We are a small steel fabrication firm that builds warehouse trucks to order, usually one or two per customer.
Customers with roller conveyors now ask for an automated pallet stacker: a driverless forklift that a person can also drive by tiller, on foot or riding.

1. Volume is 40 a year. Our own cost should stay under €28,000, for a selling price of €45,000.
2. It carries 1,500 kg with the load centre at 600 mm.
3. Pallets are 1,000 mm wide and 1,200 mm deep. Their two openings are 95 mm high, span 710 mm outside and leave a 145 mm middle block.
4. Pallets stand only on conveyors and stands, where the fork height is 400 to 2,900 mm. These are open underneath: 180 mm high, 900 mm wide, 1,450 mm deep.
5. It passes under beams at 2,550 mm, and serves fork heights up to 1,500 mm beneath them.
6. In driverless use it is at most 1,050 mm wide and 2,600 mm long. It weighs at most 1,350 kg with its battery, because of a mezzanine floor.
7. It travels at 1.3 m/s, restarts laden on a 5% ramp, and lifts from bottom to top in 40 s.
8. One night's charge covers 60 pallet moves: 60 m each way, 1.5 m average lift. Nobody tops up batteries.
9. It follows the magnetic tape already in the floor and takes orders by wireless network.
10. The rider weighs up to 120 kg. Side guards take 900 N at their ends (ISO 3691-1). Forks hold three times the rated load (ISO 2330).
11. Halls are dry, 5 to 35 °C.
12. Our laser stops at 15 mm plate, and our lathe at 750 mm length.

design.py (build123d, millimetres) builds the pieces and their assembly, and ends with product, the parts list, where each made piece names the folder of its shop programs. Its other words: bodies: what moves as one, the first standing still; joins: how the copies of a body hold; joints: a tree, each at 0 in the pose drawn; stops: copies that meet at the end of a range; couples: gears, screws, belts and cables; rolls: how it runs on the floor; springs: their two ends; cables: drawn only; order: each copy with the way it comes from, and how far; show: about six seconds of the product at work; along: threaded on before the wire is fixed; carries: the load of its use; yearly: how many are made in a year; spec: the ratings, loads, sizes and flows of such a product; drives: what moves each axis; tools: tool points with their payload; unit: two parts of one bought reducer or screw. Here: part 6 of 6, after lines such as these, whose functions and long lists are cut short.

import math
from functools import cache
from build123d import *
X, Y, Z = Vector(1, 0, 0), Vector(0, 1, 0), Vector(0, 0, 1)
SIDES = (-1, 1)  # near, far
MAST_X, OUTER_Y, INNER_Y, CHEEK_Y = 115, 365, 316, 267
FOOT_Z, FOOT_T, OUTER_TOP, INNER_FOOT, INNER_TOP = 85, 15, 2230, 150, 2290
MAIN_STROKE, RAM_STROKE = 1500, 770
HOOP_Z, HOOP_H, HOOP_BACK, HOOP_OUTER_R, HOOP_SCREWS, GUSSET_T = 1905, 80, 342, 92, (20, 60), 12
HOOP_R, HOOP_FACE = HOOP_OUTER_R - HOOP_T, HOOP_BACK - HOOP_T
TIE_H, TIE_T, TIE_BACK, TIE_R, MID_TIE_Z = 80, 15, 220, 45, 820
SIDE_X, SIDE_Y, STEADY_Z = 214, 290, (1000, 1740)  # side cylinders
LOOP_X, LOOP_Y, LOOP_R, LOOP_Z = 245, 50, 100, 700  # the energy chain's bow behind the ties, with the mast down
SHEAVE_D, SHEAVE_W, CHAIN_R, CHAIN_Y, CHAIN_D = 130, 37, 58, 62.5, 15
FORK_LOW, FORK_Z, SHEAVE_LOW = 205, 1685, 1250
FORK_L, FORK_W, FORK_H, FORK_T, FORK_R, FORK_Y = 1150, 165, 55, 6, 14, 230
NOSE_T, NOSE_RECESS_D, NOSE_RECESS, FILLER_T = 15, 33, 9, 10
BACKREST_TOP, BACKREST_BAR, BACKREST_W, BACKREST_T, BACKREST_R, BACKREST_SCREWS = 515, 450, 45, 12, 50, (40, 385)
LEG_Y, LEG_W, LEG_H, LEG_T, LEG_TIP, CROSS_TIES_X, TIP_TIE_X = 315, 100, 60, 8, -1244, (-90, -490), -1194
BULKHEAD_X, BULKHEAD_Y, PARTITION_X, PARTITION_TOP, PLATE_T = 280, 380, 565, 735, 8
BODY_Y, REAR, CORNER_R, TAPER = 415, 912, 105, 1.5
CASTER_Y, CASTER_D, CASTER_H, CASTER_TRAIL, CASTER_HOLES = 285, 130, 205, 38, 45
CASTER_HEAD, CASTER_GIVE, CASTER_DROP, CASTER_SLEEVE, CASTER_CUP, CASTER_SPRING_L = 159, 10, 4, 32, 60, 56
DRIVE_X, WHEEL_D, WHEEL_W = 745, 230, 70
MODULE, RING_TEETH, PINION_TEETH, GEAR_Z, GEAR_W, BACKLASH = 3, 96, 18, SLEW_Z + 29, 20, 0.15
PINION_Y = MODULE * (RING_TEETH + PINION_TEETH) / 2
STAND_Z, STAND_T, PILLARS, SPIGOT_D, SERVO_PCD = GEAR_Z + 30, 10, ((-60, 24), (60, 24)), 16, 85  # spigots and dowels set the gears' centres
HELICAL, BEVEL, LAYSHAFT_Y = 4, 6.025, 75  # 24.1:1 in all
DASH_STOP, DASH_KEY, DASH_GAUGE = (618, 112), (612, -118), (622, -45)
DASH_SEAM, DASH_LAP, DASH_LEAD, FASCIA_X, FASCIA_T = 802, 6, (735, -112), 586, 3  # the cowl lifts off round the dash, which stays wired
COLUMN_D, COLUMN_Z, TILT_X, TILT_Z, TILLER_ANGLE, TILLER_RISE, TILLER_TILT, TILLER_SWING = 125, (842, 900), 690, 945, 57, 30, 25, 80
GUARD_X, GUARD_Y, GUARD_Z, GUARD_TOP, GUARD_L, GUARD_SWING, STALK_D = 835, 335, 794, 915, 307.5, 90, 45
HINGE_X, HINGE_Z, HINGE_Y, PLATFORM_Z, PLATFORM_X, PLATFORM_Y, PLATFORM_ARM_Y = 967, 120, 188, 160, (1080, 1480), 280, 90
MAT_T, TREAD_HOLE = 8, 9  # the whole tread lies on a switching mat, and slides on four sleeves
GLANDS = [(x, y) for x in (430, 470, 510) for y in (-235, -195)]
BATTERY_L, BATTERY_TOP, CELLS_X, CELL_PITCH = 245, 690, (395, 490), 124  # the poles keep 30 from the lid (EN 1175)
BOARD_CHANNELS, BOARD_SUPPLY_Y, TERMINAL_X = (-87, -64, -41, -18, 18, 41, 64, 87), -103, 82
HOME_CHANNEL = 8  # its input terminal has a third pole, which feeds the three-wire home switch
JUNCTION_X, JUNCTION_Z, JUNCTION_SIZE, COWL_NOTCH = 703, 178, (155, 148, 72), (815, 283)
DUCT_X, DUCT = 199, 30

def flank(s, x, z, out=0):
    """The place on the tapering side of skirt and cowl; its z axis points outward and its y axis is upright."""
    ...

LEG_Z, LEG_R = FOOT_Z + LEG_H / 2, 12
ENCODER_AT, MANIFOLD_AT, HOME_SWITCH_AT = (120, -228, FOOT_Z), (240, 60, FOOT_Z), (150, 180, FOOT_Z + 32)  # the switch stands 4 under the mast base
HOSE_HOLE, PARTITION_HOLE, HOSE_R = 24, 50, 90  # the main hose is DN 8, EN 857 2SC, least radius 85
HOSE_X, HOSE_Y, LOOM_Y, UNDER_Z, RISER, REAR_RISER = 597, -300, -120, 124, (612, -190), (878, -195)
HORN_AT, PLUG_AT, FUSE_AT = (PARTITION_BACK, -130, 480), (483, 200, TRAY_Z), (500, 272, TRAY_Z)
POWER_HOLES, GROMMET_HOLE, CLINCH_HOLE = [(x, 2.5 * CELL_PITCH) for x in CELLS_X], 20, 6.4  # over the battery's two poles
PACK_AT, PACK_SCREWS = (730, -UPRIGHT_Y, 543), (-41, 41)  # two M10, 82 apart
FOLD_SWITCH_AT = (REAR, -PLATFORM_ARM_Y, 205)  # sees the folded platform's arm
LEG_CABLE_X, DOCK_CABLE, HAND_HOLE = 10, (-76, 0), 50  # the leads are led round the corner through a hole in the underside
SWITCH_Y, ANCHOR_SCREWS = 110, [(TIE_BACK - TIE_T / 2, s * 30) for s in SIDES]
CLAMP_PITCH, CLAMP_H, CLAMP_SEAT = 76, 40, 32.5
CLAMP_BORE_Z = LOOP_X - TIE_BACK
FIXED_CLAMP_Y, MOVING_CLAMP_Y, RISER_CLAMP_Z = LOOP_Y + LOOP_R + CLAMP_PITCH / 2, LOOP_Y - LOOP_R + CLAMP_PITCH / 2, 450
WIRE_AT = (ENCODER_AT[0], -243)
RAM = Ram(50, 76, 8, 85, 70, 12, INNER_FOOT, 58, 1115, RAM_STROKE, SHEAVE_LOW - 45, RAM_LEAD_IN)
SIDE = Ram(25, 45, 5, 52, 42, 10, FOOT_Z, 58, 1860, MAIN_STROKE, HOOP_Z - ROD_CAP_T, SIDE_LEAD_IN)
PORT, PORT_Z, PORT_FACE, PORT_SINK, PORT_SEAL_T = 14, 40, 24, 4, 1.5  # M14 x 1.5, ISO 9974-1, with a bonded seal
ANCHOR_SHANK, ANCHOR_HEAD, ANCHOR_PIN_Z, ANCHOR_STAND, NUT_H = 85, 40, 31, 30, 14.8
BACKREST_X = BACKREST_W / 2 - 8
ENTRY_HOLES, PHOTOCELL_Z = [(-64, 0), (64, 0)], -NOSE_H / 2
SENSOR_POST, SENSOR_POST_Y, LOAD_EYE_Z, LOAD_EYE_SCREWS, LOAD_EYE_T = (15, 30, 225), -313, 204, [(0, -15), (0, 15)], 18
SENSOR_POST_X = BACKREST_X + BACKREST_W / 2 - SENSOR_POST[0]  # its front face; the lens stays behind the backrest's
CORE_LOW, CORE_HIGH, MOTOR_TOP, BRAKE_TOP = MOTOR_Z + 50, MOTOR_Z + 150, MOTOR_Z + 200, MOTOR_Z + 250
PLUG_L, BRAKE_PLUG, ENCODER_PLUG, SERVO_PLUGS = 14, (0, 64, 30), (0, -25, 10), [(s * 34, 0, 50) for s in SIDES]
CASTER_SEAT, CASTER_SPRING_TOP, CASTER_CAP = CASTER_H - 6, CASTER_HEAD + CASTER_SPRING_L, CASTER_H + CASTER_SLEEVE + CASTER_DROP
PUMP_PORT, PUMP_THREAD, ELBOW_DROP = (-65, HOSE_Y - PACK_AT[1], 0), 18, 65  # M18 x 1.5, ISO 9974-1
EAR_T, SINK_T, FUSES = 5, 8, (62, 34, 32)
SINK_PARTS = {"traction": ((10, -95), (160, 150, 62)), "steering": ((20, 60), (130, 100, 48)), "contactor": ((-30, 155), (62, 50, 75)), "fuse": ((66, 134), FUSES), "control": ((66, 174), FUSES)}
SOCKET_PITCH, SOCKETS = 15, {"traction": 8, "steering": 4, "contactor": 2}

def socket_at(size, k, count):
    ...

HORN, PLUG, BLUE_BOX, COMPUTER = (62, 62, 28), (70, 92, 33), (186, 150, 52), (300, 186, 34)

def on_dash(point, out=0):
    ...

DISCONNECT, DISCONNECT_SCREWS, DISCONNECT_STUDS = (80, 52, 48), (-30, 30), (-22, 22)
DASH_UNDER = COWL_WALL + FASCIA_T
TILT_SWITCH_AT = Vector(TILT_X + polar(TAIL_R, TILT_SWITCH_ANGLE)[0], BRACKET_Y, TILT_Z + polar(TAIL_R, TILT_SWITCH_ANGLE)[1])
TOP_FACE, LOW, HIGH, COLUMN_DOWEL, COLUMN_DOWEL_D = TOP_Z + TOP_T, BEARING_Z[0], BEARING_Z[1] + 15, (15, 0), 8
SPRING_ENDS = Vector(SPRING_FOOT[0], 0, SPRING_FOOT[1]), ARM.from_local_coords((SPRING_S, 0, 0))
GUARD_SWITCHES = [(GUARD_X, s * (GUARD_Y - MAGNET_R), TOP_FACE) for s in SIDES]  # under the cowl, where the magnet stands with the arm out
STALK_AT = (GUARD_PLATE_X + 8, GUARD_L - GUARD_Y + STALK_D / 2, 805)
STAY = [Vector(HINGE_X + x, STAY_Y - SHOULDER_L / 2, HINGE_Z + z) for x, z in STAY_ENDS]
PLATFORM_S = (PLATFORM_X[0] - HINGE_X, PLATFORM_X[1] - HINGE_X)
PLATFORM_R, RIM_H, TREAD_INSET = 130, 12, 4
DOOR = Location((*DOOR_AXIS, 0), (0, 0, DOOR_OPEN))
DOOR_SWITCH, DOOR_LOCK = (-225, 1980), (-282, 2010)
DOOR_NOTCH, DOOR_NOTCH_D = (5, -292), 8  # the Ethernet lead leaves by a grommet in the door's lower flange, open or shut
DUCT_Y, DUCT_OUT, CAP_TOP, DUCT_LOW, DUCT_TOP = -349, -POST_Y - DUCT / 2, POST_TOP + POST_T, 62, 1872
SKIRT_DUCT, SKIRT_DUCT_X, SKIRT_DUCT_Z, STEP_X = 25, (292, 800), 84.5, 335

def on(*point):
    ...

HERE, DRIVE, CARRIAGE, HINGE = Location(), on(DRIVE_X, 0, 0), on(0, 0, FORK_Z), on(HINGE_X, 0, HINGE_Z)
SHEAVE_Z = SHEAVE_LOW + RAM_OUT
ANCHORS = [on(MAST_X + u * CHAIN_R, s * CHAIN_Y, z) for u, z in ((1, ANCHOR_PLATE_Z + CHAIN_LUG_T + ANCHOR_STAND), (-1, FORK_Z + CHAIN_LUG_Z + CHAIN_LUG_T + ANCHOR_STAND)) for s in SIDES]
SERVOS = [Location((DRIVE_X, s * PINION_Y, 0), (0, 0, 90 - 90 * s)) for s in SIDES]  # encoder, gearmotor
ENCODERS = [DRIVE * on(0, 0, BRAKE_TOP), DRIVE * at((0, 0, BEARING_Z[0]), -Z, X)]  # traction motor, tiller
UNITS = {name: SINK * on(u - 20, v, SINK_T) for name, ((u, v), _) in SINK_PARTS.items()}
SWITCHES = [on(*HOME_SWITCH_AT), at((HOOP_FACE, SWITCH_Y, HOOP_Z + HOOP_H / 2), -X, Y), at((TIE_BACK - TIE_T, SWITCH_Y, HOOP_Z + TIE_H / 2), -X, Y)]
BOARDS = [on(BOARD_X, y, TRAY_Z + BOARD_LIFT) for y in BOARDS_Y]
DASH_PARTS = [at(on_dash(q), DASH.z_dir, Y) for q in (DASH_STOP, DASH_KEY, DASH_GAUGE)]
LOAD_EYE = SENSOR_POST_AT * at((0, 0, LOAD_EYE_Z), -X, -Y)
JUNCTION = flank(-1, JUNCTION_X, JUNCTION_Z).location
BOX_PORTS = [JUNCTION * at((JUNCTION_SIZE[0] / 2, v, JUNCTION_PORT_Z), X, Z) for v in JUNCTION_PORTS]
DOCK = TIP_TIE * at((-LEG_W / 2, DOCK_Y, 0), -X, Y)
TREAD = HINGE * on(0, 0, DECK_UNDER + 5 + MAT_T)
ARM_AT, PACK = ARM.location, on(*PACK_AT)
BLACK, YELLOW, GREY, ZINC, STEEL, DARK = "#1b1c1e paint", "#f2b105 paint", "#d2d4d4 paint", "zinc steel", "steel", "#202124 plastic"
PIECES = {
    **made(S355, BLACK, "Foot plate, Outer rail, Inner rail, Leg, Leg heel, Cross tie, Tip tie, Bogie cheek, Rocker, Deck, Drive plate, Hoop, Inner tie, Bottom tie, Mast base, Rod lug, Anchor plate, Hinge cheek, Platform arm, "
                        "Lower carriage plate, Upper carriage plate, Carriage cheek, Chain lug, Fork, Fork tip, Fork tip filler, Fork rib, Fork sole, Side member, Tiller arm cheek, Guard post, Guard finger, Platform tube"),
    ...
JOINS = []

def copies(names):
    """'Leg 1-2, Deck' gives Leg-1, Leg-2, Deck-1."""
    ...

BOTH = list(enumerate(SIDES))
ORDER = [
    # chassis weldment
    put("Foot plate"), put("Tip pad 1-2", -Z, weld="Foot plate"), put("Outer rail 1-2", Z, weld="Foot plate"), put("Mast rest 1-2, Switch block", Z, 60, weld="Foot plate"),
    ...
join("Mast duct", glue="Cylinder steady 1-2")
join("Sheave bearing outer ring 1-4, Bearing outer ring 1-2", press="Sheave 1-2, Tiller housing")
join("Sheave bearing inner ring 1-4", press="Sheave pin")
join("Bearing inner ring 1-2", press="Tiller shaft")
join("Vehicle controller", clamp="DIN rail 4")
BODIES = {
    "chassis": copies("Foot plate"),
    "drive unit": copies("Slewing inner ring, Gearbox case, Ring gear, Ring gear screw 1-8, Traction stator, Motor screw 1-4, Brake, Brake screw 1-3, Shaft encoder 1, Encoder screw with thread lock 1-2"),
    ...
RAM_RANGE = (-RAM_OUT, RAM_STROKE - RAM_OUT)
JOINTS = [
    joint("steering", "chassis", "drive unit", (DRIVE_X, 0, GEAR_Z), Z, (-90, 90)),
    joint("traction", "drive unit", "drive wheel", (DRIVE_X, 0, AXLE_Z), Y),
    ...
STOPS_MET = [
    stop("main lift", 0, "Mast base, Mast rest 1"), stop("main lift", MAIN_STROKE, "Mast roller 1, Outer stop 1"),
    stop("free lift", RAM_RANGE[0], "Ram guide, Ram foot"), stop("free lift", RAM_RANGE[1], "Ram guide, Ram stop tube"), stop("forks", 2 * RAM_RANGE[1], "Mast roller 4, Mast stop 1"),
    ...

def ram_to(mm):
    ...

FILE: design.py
# Chains, hoses and wiring
#
# Oil: pump 2.0 ml, 5.6 l/min, relief 21 MPa -> check valve -> distributor -> burst valves of the two side cylinders and, by steel pipe and a hose in the energy chain, of the ram.
# It comes back by the lowering valve and the flow regulator, which passes 7 l/min whatever the load: the forks sink at 0.12 m/s in both stages, laden or empty.
# With 1,500 kg the ram needs 16.4 MPa and the side cylinders 18.2 MPa, so the carriage rises first. Each cylinder is bled at its collar.
# Rail B+, 24 V, 35 mm2: battery -> 350 A plug -> 200 A fuse -> 250 A disconnect -> 250 A main contactor -> traction controller, pump contactor, and 40 A fuse -> steering controller (6 mm2).
#   Pump and traction never run together: the vehicle controller holds one off while the other works. So B+ carries 145 A when lifting, and 230 A, the traction controller's set limit, for seconds when starting.
# Rail B-, 35 mm2: battery -> plug -> traction controller -> steering controller, pump motor, control wiring. The plug and the covered main fuse lie on the tray, the other fuses under the cowl.
# Rail C+, 24 V, 10 A, 1.5 mm2: the main contactor's input stud -> 6 mm2 link -> control fuse beside it -> key switch -> gauge -> interface board 2, traction controller -> junction box -> bridge, navigation computer,
#   and cabinet converter (24 V, 5 A) -> safety relay, controllers, sensors. The disconnect thus cuts everything.
# Rail S+, 24 V, 5 A, 1.5 mm2: C+ -> the safety relay's two contacts -> junction box -> main contactor's coil and the supply of interface board 1.
# Stop button: both channels of the safety relay, by the junction box. Without S+ the main contactor drops, the brake sets, the pump stops and the lowering valve shuts, whatever a controller or a board's relay does.
# Traction motor, 70 A rated, 350 A peak: traction controller, three 16 mm2 leads. Brake, 1.3 A, fed from behind the main contactor, and motor encoder: the same controller, two leads. It also switches the contactor coil's return.
# Steering gearmotor, 13 A rated, 30 A peak, steering encoder and tiller encoder: steering controller, one lead each. The steering encoder's second output: junction box, round the skirt.
#   The tiller encoder gives its angle at key-on; if its two channels differ by 2 degrees, the steering controller stops the truck.
# CAN bus: vehicle and motion controllers -> junction box -> steering controller (angle in automatic mode) and traction controller (speed). A lead between these two stops traction when the steering fails.
# Tiller head and tilt switch: traction controller, through the hollow shaft; with the tiller upright or right down it brakes and takes no order from the head. Pump motor, 130 A: its own contactor.
# Fold switch and guard switches: junction box, vehicle controller. A guard in: 1.1 m/s; with a rider and the wheel steered more than 10 degrees: 0.7 m/s.
# Rider sensor: four wires, by the junction box to the mat relay. 30 kg anywhere on the tread switch it. Manual travel with the platform down needs it pressed; automatic travel needs it free and both its loops whole,
#   for in that mode the mat relay's contacts lie in series with the stop button. A cut or shorted lead, or a dead relay, stops the truck.
# Horn, lowering valve and pump contactor's coil: channels 2 to 4 of interface board 1, set by the vehicle controller. Home switch: three cores to input 8 of board 2 (signal, 0 V, fused 24 V). The other channels are spare.
# Height encoder, which sets the lift's limits, and leg tip, guide and dock sensors: junction box and the grey multicores: two distributors and the sixth gland.
# Ethernet: vehicle controller -> bridge (yellow) -> navigation computer (grey). Nothing has a fan.
# Dark, grey and yellow leads have two or more cores; red, black, blue and orange ones have one.

def cable(d, finish, *way, bend=None):
    """A run through corner points with round bends; a body's name says what carries the points after it."""
    body, corners = "chassis", []
    for item in way:
        if isinstance(item, str):
            body = item
        else:
            corners.append((body, item.position if isinstance(item, Location) else Vector(item)))
    legs = [b - a for (_, a), (_, b) in zip(corners, corners[1:])]
    room = [leg.length * (0.95 if k in (0, len(legs) - 1) else 0.49) for k, leg in enumerate(legs)]
    ways = [leg.normalized() for leg in legs]
    through = [(*corners[0], ways[0])]
    for k, (body, corner) in enumerate(corners[1:-1]):
        cut = min((bend or 4 * d) * math.tan(math.radians(max(ways[k].get_angle(ways[k + 1]), 20)) / 2), room[k], room[k + 1])
        through += [(body, corner - ways[k] * cut, ways[k]), (body, corner + ways[k + 1] * cut, ways[k + 1])]
    through.append((*corners[-1], ways[-1]))
    return {"d": d, "finish": finish, "through": [[body, [round(v, 2) for v in p], [round(v, 4) for v in w]] for body, p, w in through]}


def chain(k):
    start, end = [(ANCHORS[k + 2 * j] * on(0, 0, ANCHOR_HEAD)).position for j in range(2)]
    return {"d": CHAIN_D, "finish": "blackened steel", "through": [  # leaf chain BL534, 15 x 20, breaking load 48.9 kN
        ["inner mast", list(start), [0, 0, 1]], ["ram", [start.X, start.Y, SHEAVE_Z], [0, 0, 1]], ["ram", [MAST_X, start.Y, SHEAVE_Z + CHAIN_R], [-1, 0, 0]],
        ["ram", [end.X, end.Y, SHEAVE_Z], [0, 0, -1]], ["carriage", list(end), [0, 0, -1]]]}


def stud(name, k, count):
    """A terminal on the controller plate, and the point in front of it."""
    l, _, h = SINK_PARTS[name][1]
    point = (UNITS[name] * on(l * ((k + 0.5) / count - 0.5), 0, h + 12)).position
    return [Vector(point.X, LOOM_OUT, point.Z), point]


def socket(name, k):
    """A signal plug on a controller's face, and the point in front of it."""
    point = (UNITS[name] * on(*socket_at(SINK_PARTS[name][1], k, SOCKETS[name]) + Z * PLUG_L)).position
    return [Vector(point.X, LOOM_OUT - SIGNAL_IN, point.Z), point]


def lead_to(place, plug_at):
    """The point in front of a round plug, and its end."""
    way = Vector(*plug_at[:2]).normalized()
    return [place * on(*Vector(plug_at) + way * reach) for reach in (PLUG_L + 22, PLUG_L)]


def in_energy_chain(u):
    """Down from the hoop, round the bow and up to the inner mast."""
    x, fixed, moving, low = LOOP_X + u, LOOP_Y + LOOP_R, LOOP_Y - LOOP_R, LOOP_Z - LOOP_R
    return [["chassis", [x, fixed, CHAIN_ENDS[0]], [0, 0, -1]], ["chassis", [x, fixed, LOOP_Z], [0, 0, -1]], ["chassis", [x, LOOP_Y, low], [0, -1, 0]],
            ["chassis", [x, moving, LOOP_Z], [0, 0, 1]], ["inner mast", [x, moving, CHAIN_ENDS[1]], [0, 0, 1]]]


def carried(before, u, after):
    """Two runs of one hose or lead, joined through the energy chain."""
    return {**before, "through": before["through"] + in_energy_chain(u)[1:-1] + after["through"]}


def window(z, out=0):
    """Through the far upright."""
    return [(WINDOW_X, 180, z), (WINDOW_X, LOOM_OUT - out, z)]


def to_board(k, channel, lane, edge=1):
    """Up through the top plate and forward to a board's supply terminal, an output or, on the front edge, an input."""
    s, end = SIDES[k], (BOARDS[k] * on(edge * TERMINAL_X, (BOARD_SUPPLY_Y, *BOARD_CHANNELS)[channel], 1.6)).position
    return [(632, s * (160 - lane), 700), (632, s * (160 - lane), 773), (600, s * (180 + lane / 4), 773), (556, s * (180 + lane / 4), 773), (end.X, end.Y, 780), end]


def from_gland(k):
    x, y = GLANDS[k]
    return [(412, -215 + 14 * k, 1872), (412, -215 + 14 * k, 1845), (x, y, 1800), (x, y, 1690)]


def from_converter(k):
    x, y = GLANDS[k]
    return [(412, -155 - 14 * k, 2075), (412, -155 - 14 * k, 2025), (x, y, 1950), (x, y, 1690)]


def into_box(port, u):
    return [port * on(0, 0, -36), JUNCTION * on(u, 0, 34), JUNCTION * on(u - 8, 0, 22)]


def in_ducts(u, port, start=0):
    """From the top of the mast duct down to the junction box's terminals."""
    x, port = DUCT_X + u, BOX_PORTS[port]
    return [(x, DUCT_Y, 1893), (x, DUCT_Y, CAP_TOP + DUCT / 2), (x, DUCT_OUT, CAP_TOP + DUCT / 2), (x, DUCT_OUT, 79), (STEP_X - 22, DUCT_OUT, 79), (STEP_X + 22, -BODY_Y - SKIRT_DUCT / 2, SKIRT_DUCT_Z),
            (845 + 2 * u, -BODY_Y - SKIRT_DUCT / 2, SKIRT_DUCT_Z), port * on(0, 0, 68 + 2 * u), *into_box(port, u)][start:]


def from_box(u):
    """From the junction box through the cowl's notch and along the oil tank, to the window in the near upright."""
    notch = [flank(-1, COWL_NOTCH[0] + u, COWL_NOTCH[1] + 9, out).origin for out in (45, -22)]
    return [*into_box(BOX_PORTS[2], u)[::-1], BOX_PORTS[2] * on(0, 0, 72 + u), *notch, (700, -388, 295), (665 + u, -388, 470), (615 + u, -345, 600), (615 + u, -190, 600)]


def under_battery(u):
    return [(255, LOOM_Y + u, UNDER_Z), (RISER[0] + u, LOOM_Y + u, UNDER_Z), (RISER[0] + u, RISER[1] + 10, 200), (RISER[0] + u, RISER[1] + 10, 400)]


def plug(end, pole):
    """A pole of the battery plug, and the point in front of it; end -1 is the battery's, pole -1 is plus."""
    point = Vector(PLUG_AT) + (PLUG[1] * end - PLUG[1] / 2, 17 * pole, PLUG[2] / 2)
    return [point + X * (36 * end), point]


def fuse(s):
    """A stud of the main fuse, and the point above it."""
    point = Vector(FUSE_AT) + (s * FUSES[0] / 4, 0, FUSES[2] + 12)
    return [point + Z * 45, point]


def disconnect(k, lug):
    """The point that a cable's lug faces, and the middle of the output or input stud. The lugs lead the cables clear of the cut edges of top plate and fascia"""
    point = (DASH_PARTS[0] * on(DISCONNECT_STUDS[k], 0, -DASH_UNDER - DISCONNECT[2] - 8)).position
    return [point + lug, point]


def round_skirt(u):
    """From under the skirt's rear to the junction box."""
    return [(880, -215 - u, 52), (928 + u, -232 - u, 52), (934 + u, -254, 90 - u), (931 + u, -335, 94 - u), (885 + u, -407 - u, 100 - u), BOX_PORTS[0] * on(0, 0, 66 + u), *into_box(BOX_PORTS[0], u)]


def under_dash(device, v, depth=45):
    return on_dash((device[0], device[1] + v), -depth)


def in_door(*point):
    return DOOR * on(*point)


IN_DUCT_Z = FORK_Z + BACKREST_TOP + DUCT / 2


def to_carriage(lane):
    y, low = 150 + 4 * lane, 1150 + 8 * lane
    return ["inner mast", (198, 100, 1915), (198, 100, 1870), (150, y, 1830), "ram", (150, y, low), (75, y, low), "carriage", (75, y, IN_DUCT_Z - 30)]


def over_backrest(x, end):
    return [(48, 230, IN_DUCT_Z), (48, 300, IN_DUCT_Z), (x, 300, IN_DUCT_Z), (x, end, IN_DUCT_Z)]


def to_fork(s):
    y, z = s * FORK_Y, FORK_Z + PHOTOCELL_Z
    over = [*over_backrest(BACKREST_X, -350), (48, -350, IN_DUCT_Z)] if s < 0 else []
    return [*to_carriage(s), *over, (45, y, IN_DUCT_Z - 30), (45, y, z), (-920, y, z), (-958, y + 38, z), (-1062, y + 38, z), (-1098, y, z), (NOSE_RECESS + 16 - FORK_L, y, z)]


WINDOW_X, LOOM_OUT, SIGNAL_IN, POWER_D = 598, 362, 18, 11
HOSE, PLUS, MINUS, LEAD, MULTI, BLUE = "black rubber", "#b3221c rubber", "#17181a rubber", "#232427 rubber", "#8f9297 rubber", "#2a6fc0 rubber"
VALVE_L = 26 + PORT_SEAL_T - PORT_SINK
HOSE_Z, VALVE_Y = FOOT_Z + PORT_Z, SIDE_Y - SIDE.tube / 2 - VALVE_L
CHAIN_ENDS = (HOOP_Z - 30, MID_TIE_Z - 30)
PIPE_Y = [y + s * CLAMP_PITCH / 2 for y in (FIXED_CLAMP_Y, MOVING_CLAMP_Y) for s in SIDES]
RISER_X = BULKHEAD_X - CLAMP_BORE_Z
CABLES = [
    chain(0), chain(1),
    cable(1, STEEL, (*WIRE_AT, FOOT_Z + 47), "carriage", (*WIRE_AT, FORK_Z + 114)),
    cable(14, HOSE, (HOSE_X, HOSE_Y, PACK_AT[2] - ELBOW_DROP), (HOSE_X, HOSE_Y, 100), (410, HOSE_Y, 100), (410, MANIFOLD_AT[1], HOSE_Z), (MANIFOLD_AT[0] + 28, MANIFOLD_AT[1], HOSE_Z), bend=HOSE_R),
    *[cable(10, HOSE, (MANIFOLD_AT[0], MANIFOLD_AT[1] + 32 * s, HOSE_Z), (MANIFOLD_AT[0], s * 130, HOSE_Z), (SIDE_X, s * 200, HOSE_Z), (SIDE_X, s * VALVE_Y, HOSE_Z), bend=75) for s in SIDES],
    # The ram's line is 12 mm steel pipe up to the hoop's clamp and from the inner mast's clamp on; between them a DN 6 hose (EN 857 2SC, least radius 75) lies in an energy chain of radius 100
    carried(cable(12, HOSE, (*MANIFOLD_AT[:2], FOOT_Z + 54), (*MANIFOLD_AT[:2], 210), (RISER_X, PIPE_Y[1], 330), (RISER_X, PIPE_Y[1], 520), (LOOP_X, PIPE_Y[1], 700), (LOOP_X, PIPE_Y[1], 2005),
                  (LOOP_X, PIPE_Y[0], 2005), (LOOP_X, PIPE_Y[0], CHAIN_ENDS[0])), 0,
            cable(12, HOSE, "inner mast", (LOOP_X, PIPE_Y[2], CHAIN_ENDS[1]), (LOOP_X, PIPE_Y[2], 920), (LOOP_X, PIPE_Y[3], 920), (LOOP_X, PIPE_Y[3], 800), (195, PIPE_Y[3], 730), (195, PIPE_Y[3], 420),
                  (MAST_X, 130, 300), (MAST_X, 130, INNER_FOOT + PORT_Z), (MAST_X, RAM.tube / 2 + VALVE_L, INNER_FOOT + PORT_Z))),
    {"d": 26, "finish": DARK, "through": in_energy_chain(3)},

    cable(POWER_D, PLUS, (*POWER_HOLES[1], BATTERY_TOP + 12), (*POWER_HOLES[1], 850), (400, 240, 850), (309, 183, 825), *plug(-1, -1), bend=33),
    cable(POWER_D, MINUS, (*POWER_HOLES[0], BATTERY_TOP + 12), (*POWER_HOLES[0], 815), (309, 285, 815), *plug(-1, 1), bend=33),
    cable(POWER_D, PLUS, *plug(1, -1)[::-1], (560, 205, 824), *fuse(1), bend=33),
    cable(POWER_D, MINUS, *plug(1, 1)[::-1], (560, 315, 752), (WINDOW_X, 345, 750), (WINDOW_X, LOOM_OUT - 8, 570), *stud("traction", 1, 5), bend=33),
    cable(POWER_D, PLUS, *fuse(-1)[::-1], (500, 205, 824), (560, 190, 778), *disconnect(1, Y * 56), bend=33),
    cable(POWER_D, PLUS, *disconnect(0, (X - Z) * 22)[::-1], (637, 90, 685), *window(685), *stud("contactor", 1, 2), bend=33),
    cable(POWER_D, PLUS, *stud("contactor", 0, 2)[::-1], *stud("traction", 0, 5), bend=33),
    cable(5, PLUS, *stud("contactor", 0, 2)[::-1], *stud("fuse", 1, 2)),
    cable(5, PLUS, *stud("fuse", 0, 2)[::-1], *stud("steering", 0, 4)),
    cable(5, MINUS, *stud("traction", 1, 5)[::-1], *stud("steering", 1, 4)),
    *[cable(POWER_D, colour, *start[::-1], (858, 315, z), (858, -225, z), (810, y, 732), (810, y, 697), bend=33)
      for colour, start, y, z in ((PLUS, stud("contactor", 0, 2), -310, 730), (MINUS, stud("traction", 1, 5), -286, 716))],
    *[cable(9, "#d9731a rubber", *stud("traction", k + 2, 5)[::-1], *window(583 + 11 * k)[::-1], (612 + 10 * k, 70, 675), "drive unit", (650, -75 + 10 * k, 670), (664, 20 * k - 20, BRAKE_TOP + 5), (664, 20 * k - 20, MOTOR_TOP - 15)) for k in range(3)],
    *[cable(5, LEAD, *socket("traction", k)[::-1], *window(616 + 6 * k, SIGNAL_IN)[::-1], (625, 70, 690), "drive unit", (660, -80, 690), (DRIVE_X - 20, -95, BRAKE_TOP + 50), *end)
      for k, end in enumerate((lead_to(DRIVE * Location((0, 0, MOTOR_TOP), (0, 0, 180)), BRAKE_PLUG), lead_to(ENCODERS[0], ENCODER_PLUG)))],
    cable(9, LEAD, *stud("steering", 2, 4)[::-1], *window(632)[::-1], (640, PINION_Y, STAND_Z + 185), (DRIVE_X - 46, PINION_Y, STAND_Z + 185)),
    cable(5, LEAD, *socket("steering", 0)[::-1], *window(642, SIGNAL_IN)[::-1], (630, 130, 560), (628, -120, STAND_Z + 60), *lead_to(SERVOS[0] * on(0, 0, STAND_Z + STAND_T), SERVO_PLUGS[1])),
    cable(5, LEAD, *socket("steering", 1)[::-1], *window(648, SIGNAL_IN)[::-1], (690, 70, LOW - 10), *lead_to(ENCODERS[1], ENCODER_PLUG)),
    cable(5, LEAD, *socket("steering", 2)[::-1], *socket("traction", 7)),
    cable(4, MULTI, *from_box(-3), (636, 120, 580), *window(668, SIGNAL_IN), *socket("steering", 3)),
    cable(6, LEAD, *socket("traction", 2)[::-1], *window(655, SIGNAL_IN)[::-1], (690, 36, 648), (DRIVE_X, -2.2, 648), "tiller column", (DRIVE_X, -2.2, 690), (DRIVE_X, -2.2, 935),
          "tiller arm", ARM_AT * on(110, 11, -14), ARM_AT * on(202, 11, -14)),
    cable(4, LEAD, *socket("traction", 6)[::-1], *window(636, SIGNAL_IN)[::-1], (690, 46, 654), (DRIVE_X, 3.2, 654), "tiller column", (DRIVE_X, 3.2, 690), (DRIVE_X, 3.2, 918), (612, 3.2, 918), (612, 88, 918),
          TILT_SWITCH_AT + Y * 46, TILT_SWITCH_AT + Y * 28),
    cable(3, MINUS, *socket("traction", 3)[::-1], *socket("contactor", 1)),
    cable(3, PLUS, *from_box(5), (640, 120, 600), *window(690, SIGNAL_IN), *socket("contactor", 0)),
    cable(3, PLUS, *from_box(-1), *to_board(0, 0, 0)),

    cable(5, PLUS, *stud("contactor", 1, 2)[::-1], *stud("control", 0, 2)),
    cable(4, PLUS, *stud("control", 1, 2)[::-1], *window(696)[::-1], (604, 60, 704), (618, -90, 722), (614, -118, 745), under_dash(DASH_KEY, 0)),
    cable(4, PLUS, under_dash(DASH_KEY, 5), (612, -112, 770), (620, -55, 770), under_dash(DASH_GAUGE, -14)),
    *[cable(4, colour, under_dash(DASH_GAUGE, v), (622, DASH_GAUGE[1] + v, z), *window(z, SIGNAL_IN), *end) for colour, v, z, end in ((PLUS, -9, 672, socket("traction", 5)), (MINUS, 14, 678, stud("traction", 1, 5)))],
    *[cable(4, colour, under_dash(DASH_GAUGE, v), (622, DASH_GAUGE[1] + v, 700), *to_board(k, 0, lane)) for colour, k, v, lane in ((MINUS, 0, 5, 5), (PLUS, 1, -1, 0), (MINUS, 1, 9, 5))],
    cable(4, LEAD, (601, HORN_AT[1], HORN_AT[2]), (632, HORN_AT[1], HORN_AT[2]), *to_board(0, 2, 10)),
    cable(5, LEAD, PACK * on(91, -35, 18), PACK * on(91, -35, 50), (790, -235.5, 598), (665, -235.5, 605), (640, -262, 620), (625, -250, 620), (625, -170, 620), *to_board(0, 3, 18)),
    cable(4, LEAD, (806, -321, 640), (806, -365, 640), (660, -372, 640), (632, -290, 640), (632, -170, 640), *to_board(0, 4, 26)),
    cable(4, LEAD, "guard 1", (*STALK_AT[:2], 887), (*STALK_AT[:2], 790), (849, -55, 795), (849, -140, 795), (836, -185, 795), (836, -215, 830), (836, -292, 830), "chassis", (790, -290, 840),
          on_dash(DASH_LEAD, 26) - Y * 40, on_dash(DASH_LEAD, 26), on_dash(DASH_LEAD, -45), (648, -100, 780), (648, -100, 690), *from_box(8)[::-1]),
    cable(3, LEAD, *[Vector(q) + (0, -s * 10, 3) for s, q in zip(SIDES, GUARD_SWITCHES)]),
    cable(3, LEAD, Vector(GUARD_SWITCHES[0]) + (-6, 10, 3), (GUARD_X - 6, -235, 764), (700, -140, 768), (652, -130, 768), (652, -130, 690), *from_box(-6)[::-1]),
    cable(4, LEAD, Vector(FOLD_SWITCH_AT) - X * 34, Vector(FOLD_SWITCH_AT) - X * 48, (868, -112, 160), (868, -112, 52), *round_skirt(0)),
    cable(4, LEAD, "platform", TREAD * on(PLATFORM_S[0] + TREAD_INSET, -102, -MAT_T / 2), TREAD * on(90, -102, -MAT_T / 2), HINGE * on(32, -102, -32), HINGE * on(32, -125, -32),
          "chassis", HINGE * on(32, 5 - HINGE_Y, -45), HINGE * on(-5, 5 - HINGE_Y, -45), (945, -225, 75), *round_skirt(5)[2:]),
    *[cable(4, MULTI, *from_box(3 * channel - 14), *to_board(0, channel, 18 + 8 * channel, -1)) for channel in (2, 3, 4)],
    cable(4, MULTI, *from_box(1), (625, 100, 600), *to_board(1, HOME_CHANNEL, 14)),
    cable(8, MULTI, *from_box(3), (630, 120, 590), *window(663, SIGNAL_IN), *socket("traction", 4)),
    cable(5, LEAD, (ENCODER_AT[0], ENCODER_AT[1] + 36, 105), (ENCODER_AT[0], -140, 105), (210, LOOM_Y - 6, 112), *under_battery(-6), (606, -180, 600), *from_box(6)[-2::-1]),
    cable(4, LEAD, SWITCHES[0] * on(0, -8, 3), SWITCHES[0] * on(0, -45, 3), (150, 90, 96), (150, -70, 96), (210, LOOM_Y + 6, 105), *under_battery(6), (622, 126, 430), *to_board(1, HOME_CHANNEL, 34, -1)),
    cable(8, MULTI, *into_box(BOX_PORTS[0], 12)[::-1], BOX_PORTS[0] * on(0, 0, 60), (882, -402, 110), (927, -332, 104), (930, -250, 100), (928, -225, 62), (*REAR_RISER, 62), (*REAR_RISER, STAND_Z + 60),
          *lead_to(SERVOS[0] * on(0, 0, STAND_Z + STAND_T), SERVO_PLUGS[0])),

    *[cable(8, MULTI, *from_gland(k), (395, -255, 1600 - 25 * k), (305, -295, 1595 - 22 * k), (262 + 9 * k, -315, 1720), (258 + 4 * k, -340, 1893), *in_ducts(3 * k - 3, min(k, 1)), bend=26) for k in range(3)],
    *[cable(4, colour, *from_converter(k), (510, -240, z + 55), (455, -255, z), (340, -285, z + 25), (256, -350, 1720), (245, -350, 1893), *in_ducts(u, 1)) for k, colour, z, u in ((3, PLUS, 1515, -6), (4, BLUE, 1500, 6))],
    cable(6, LEAD, *from_gland(5), (440, -120, 1660), (323, 60, 1700), (HOOP_FACE - 7, SWITCH_Y, 1850), (HOOP_FACE - 7, SWITCH_Y, 1915)),
    carried(cable(6, LEAD, (HOOP_FACE - 7, 125, 1915), (HOOP_FACE - 7, 125, 1875), (288, 165, 1875), (282, PIPE_Y[0] + 10, 1915), (LOOP_X + 10, PIPE_Y[0], 1915), (LOOP_X + 10, PIPE_Y[0], CHAIN_ENDS[0])), 10,
            cable(6, LEAD, "inner mast", (LOOP_X + 10, PIPE_Y[2], CHAIN_ENDS[1]), (LOOP_X + 10, PIPE_Y[2], 830), (240, -10, 825), (205, 0, 790), (190, 100, 780), (162, 238, 780), (162, 238, 1850),
                  (198, 120, 1875), (198, 120, 1915))),
    *[cable(4, LEAD, *to_fork(s)) for s in SIDES],
    cable(4, LEAD, *to_carriage(0), *over_backrest(SENSOR_POST_X - 13, SENSOR_POST_Y), LOAD_EYE * on(0, -21, 13)),
    *[cable(d, colour, *start, (255 + u, -322, 930), (232 + u, -324, 845), (DUCT_X + u, -325, CAP_TOP + DUCT / 2), *in_ducts(u, 1, 2)) for d, colour, u, start in (
        (3, BLUE, -2, [(296, -251, 1020), (296, -285, 1020)]), (3, "#e07b2a rubber", 3, [(306, -251, 1020), (306, -285, 1020)]),
        (4, LEAD, 8, [(450, -65, 1012), (450, -84, 1012), (476, -84, 1012), (476, -272, 1012), (320, -272, 1005)]))],
    cable(5, MULTI, (420, -101, 1015), (420, -65, 1015)),
    cable(7, MULTI, (TIP_TIE_X, 0, FOOT_Z), (TIP_TIE_X, 0, LEG_Z), (TIP_TIE_X, -LEG_Y, LEG_Z), (LEG_CABLE_X, -LEG_Y, LEG_Z), (LEG_CABLE_X, -420, LEG_Z), (130, DUCT_OUT, 262), (DUCT_X, DUCT_OUT, 262), *in_ducts(0, 0, 3), bend=22),
    *[cable(4, LEAD, (TIP_TIE_X + 5, 3 * s, FOOT_Z), (TIP_TIE_X + 5, 3 * s, LEG_Z + 4), (TIP_TIE_X - 3, s * LEG_Y, LEG_Z + 3), (LEG_TIP + 28, s * LEG_Y, LEG_Z)) for s in SIDES],
    cable(4, LEAD, (TIP_TIE_X - 5, 0, FOOT_Z), (TIP_TIE_X - 5, 0, LEG_Z), DOCK * on(*DOCK_CABLE, -36), DOCK * on(*DOCK_CABLE, 20), DOCK * on(-44, 0, 20)),

    *[cable(5, colour, (412, y, z), (412, y, 1928)) for colour, y, z in ((PLUS, -180, 2075), (MINUS, -165, 2075), (LEAD, -80, 2080), (LEAD, -40, 2080))],
    *[cable(3, colour, (412, -150 - u, 2185), (412, -150 - u, 2205 + u), (412, u - 90, 2205 + u), (412, u - 90, 2180)) for colour, u in ((PLUS, 0), (MINUS, 12))],
    cable(5, LEAD, (412, -66, 2180), (412, -66, 2205), (412, -40, 2205), (412, -40, 2180)),
    *[cable(4, colour, "door", in_door(-25, -170 + 3 * u, 2150), in_door(-25, -160 + 3 * u, 2195 - u), in_door(-70, -50, 2185 - u), in_door(-75, -25 - u, 2020), "chassis", (510 - u, -20, 1890), (480 - u, -50, 1810), (412, -50 - u, 1820),
            (412, -50 - u, 1872), bend=50) for colour, u in ((BLUE, 0), (MINUS, 10), (PLUS, 20))],
    *[cable(5, colour, "door", in_door(-54, -130 + u, 1813), in_door(-90, -125 + u, 1813), in_door(-95, -30, 1795 + u), "chassis", (460, -40, 1785 + u), (412, -100 - u, 1795), (412, -100 - u, 1872), bend=30)
      for colour, u in (("#e6e6e2 rubber", 0), (MINUS, 12))],
    cable(6, LEAD, "door", in_door(-25, -120, 2060), in_door(-25, -120, 2020), in_door(-60, -100, 1985), in_door(-25, -120, 1955), in_door(-25, -120, 1930)),
    *[cable(3, colour, "door", in_door(-36, DOOR_SWITCH[0] + u, DOOR_SWITCH[1]), in_door(-75, DOOR_SWITCH[0] + u, DOOR_SWITCH[1]), in_door(-80, u - 198, 1917), in_door(-54, u - 198, 1917))
      for colour, u in ((PLUS, -5), (MINUS, 5))],
    cable(5, "#e8cf2e rubber", "door", in_door(-30, -233, 1840), in_door(-30, -285, 1840), in_door(*DOOR_NOTCH, 1795), in_door(*DOOR_NOTCH, 1690), "chassis", (840, -135, 1520), (750, -135, 1315), (738, -135, 1235),
          (668, -135, 1148), (650, -135, 1020), (600, -135, 880), (650, -150, 845), (700, -160, 860), (640, -170, 1000), (556, -176, 1066), (490, -176, 1035), (456, -176, 1035), bend=60),
]

product = {
    "name": "Automated platform stacker, 1,500 kg",
    "yearly": 40,
    "pieces": PIECES,
    "bodies": BODIES,
    "joins": JOINS,
    "joints": JOINTS,
    "stops": STOPS_MET,
    "couples": [
        {"follows": "layshaft", "drive": "traction", "ratio": BEVEL, "between": copies("Gearbox layshaft, Gearbox output shaft"), "unit": True},
        {"follows": "traction rotor", "drive": "layshaft", "ratio": -HELICAL, "between": copies("Gearbox input pinion, Gearbox layshaft"), "unit": True},
        *[{"follows": body, "drive": "steering", "ratio": -RING_TEETH / PINION_TEETH, "between": [f"Steering pinion-{k + 1}", "Ring gear-1"]} for k, body in enumerate(("encoder pinion", "steering pinion"))],
        {"follows": "forks", "drive": "free lift", "ratio": 2, "cable": True},
    ],
    "springs": [
        {"copy": "Gas spring-1", "from": ["tiller column", list(SPRING_ENDS[0])], "to": ["tiller arm", list(SPRING_ENDS[1])]},
        {"copy": "Platform gas spring-1", "from": ["chassis", list(STAY[0])], "to": ["platform", list(STAY[1])]},
        *[{"copy": f"Caster spring-{k + 1}", "from": ["chassis", [DRIVE_X, s * CASTER_Y, CASTER_SPRING_TOP]], "to": [f"caster stem {k + 1}", [DRIVE_X, s * CASTER_Y, CASTER_HEAD]]} for k, s in BOTH],
    ],
    "drives": [
        {"joint": "traction", "by": copies("Traction stator, Traction rotor"), "rated": 80, "peak": 400, "speed": 750, "brake": True},
        {"joint": "steering", "by": copies("Steering gearmotor, Steering gearmotor shaft"), "rated": 170, "peak": 340, "speed": 60},
        # Both lifts share one pump and move one after the other. Their brake is the power pack's check valve, and the main lift's force is that of both side cylinders, 20 MPa working and 21 at the relief
        {"joint": "main lift", "by": copies("Side cylinder barrel 1, Side plunger 1"), "rated": 19600, "peak": 20600, "speed": 95, "brake": True},
        {"joint": "free lift", "by": copies("Ram barrel, Ram plunger"), "rated": 39200, "peak": 41200, "speed": 48, "brake": True},
    ],
    "tools": [{"on": "Fork-1", "at": [-600, 0, FORK_Z], "payload_kg": 1500}],  # the load centre lies between the two forks
    "carries": [{"on": copies("Fork 1-2"), "newtons": 14700}, {"on": copies("Platform tread"), "newtons": 1200}],
    "rolls": {"along": [-1, 0, 0], "driven_by": "traction",
              "wheels": [["traction", "Drive wheel-1"], *([f"load roller {k}", f"Load roller-{k}"] for k in range(1, 5)), *([f"caster wheel {k}", f"Caster wheel-{k}"] for k in (1, 2))]},
    "cables": CABLES,
    "order": ORDER,
    "show": [
        {"move": {**ram_to(RAM_RANGE[0]), "platform": 90, "tiller tilt": -TILLER_RISE, "steering": 60}, "seconds": 1.5},
        {"move": {"steering": 0}, "seconds": 0.6},
        {"move": {"traction": -450}, "seconds": 1.2},
        {"move": ram_to(RAM_RANGE[1]), "seconds": 1.3},
        {"move": {"main lift": MAIN_STROKE}, "seconds": 1.3},
        {"move": {"main lift": 0, "traction": 0}, "seconds": 1.5},
        {"move": {**ram_to(0), "platform": 0, "tiller tilt": 15}, "seconds": 0.8},
    ],
    "spec": {"grams": 1120000,
             "volts": 24, "watts": 3750, "loads": [{"in": barrel, "bar": 210} for barrel in copies("Side cylinder barrel, Ram barrel")],
             "flows": [{"of": "oil", "bar": 210, "in": [MAST_X, RAM.tube / 2 + VALVE_L - 2, INNER_FOOT + PORT_Z], "out": [MAST_X, 0, RAM.guide_z + 5], "bore": 5}]},
}
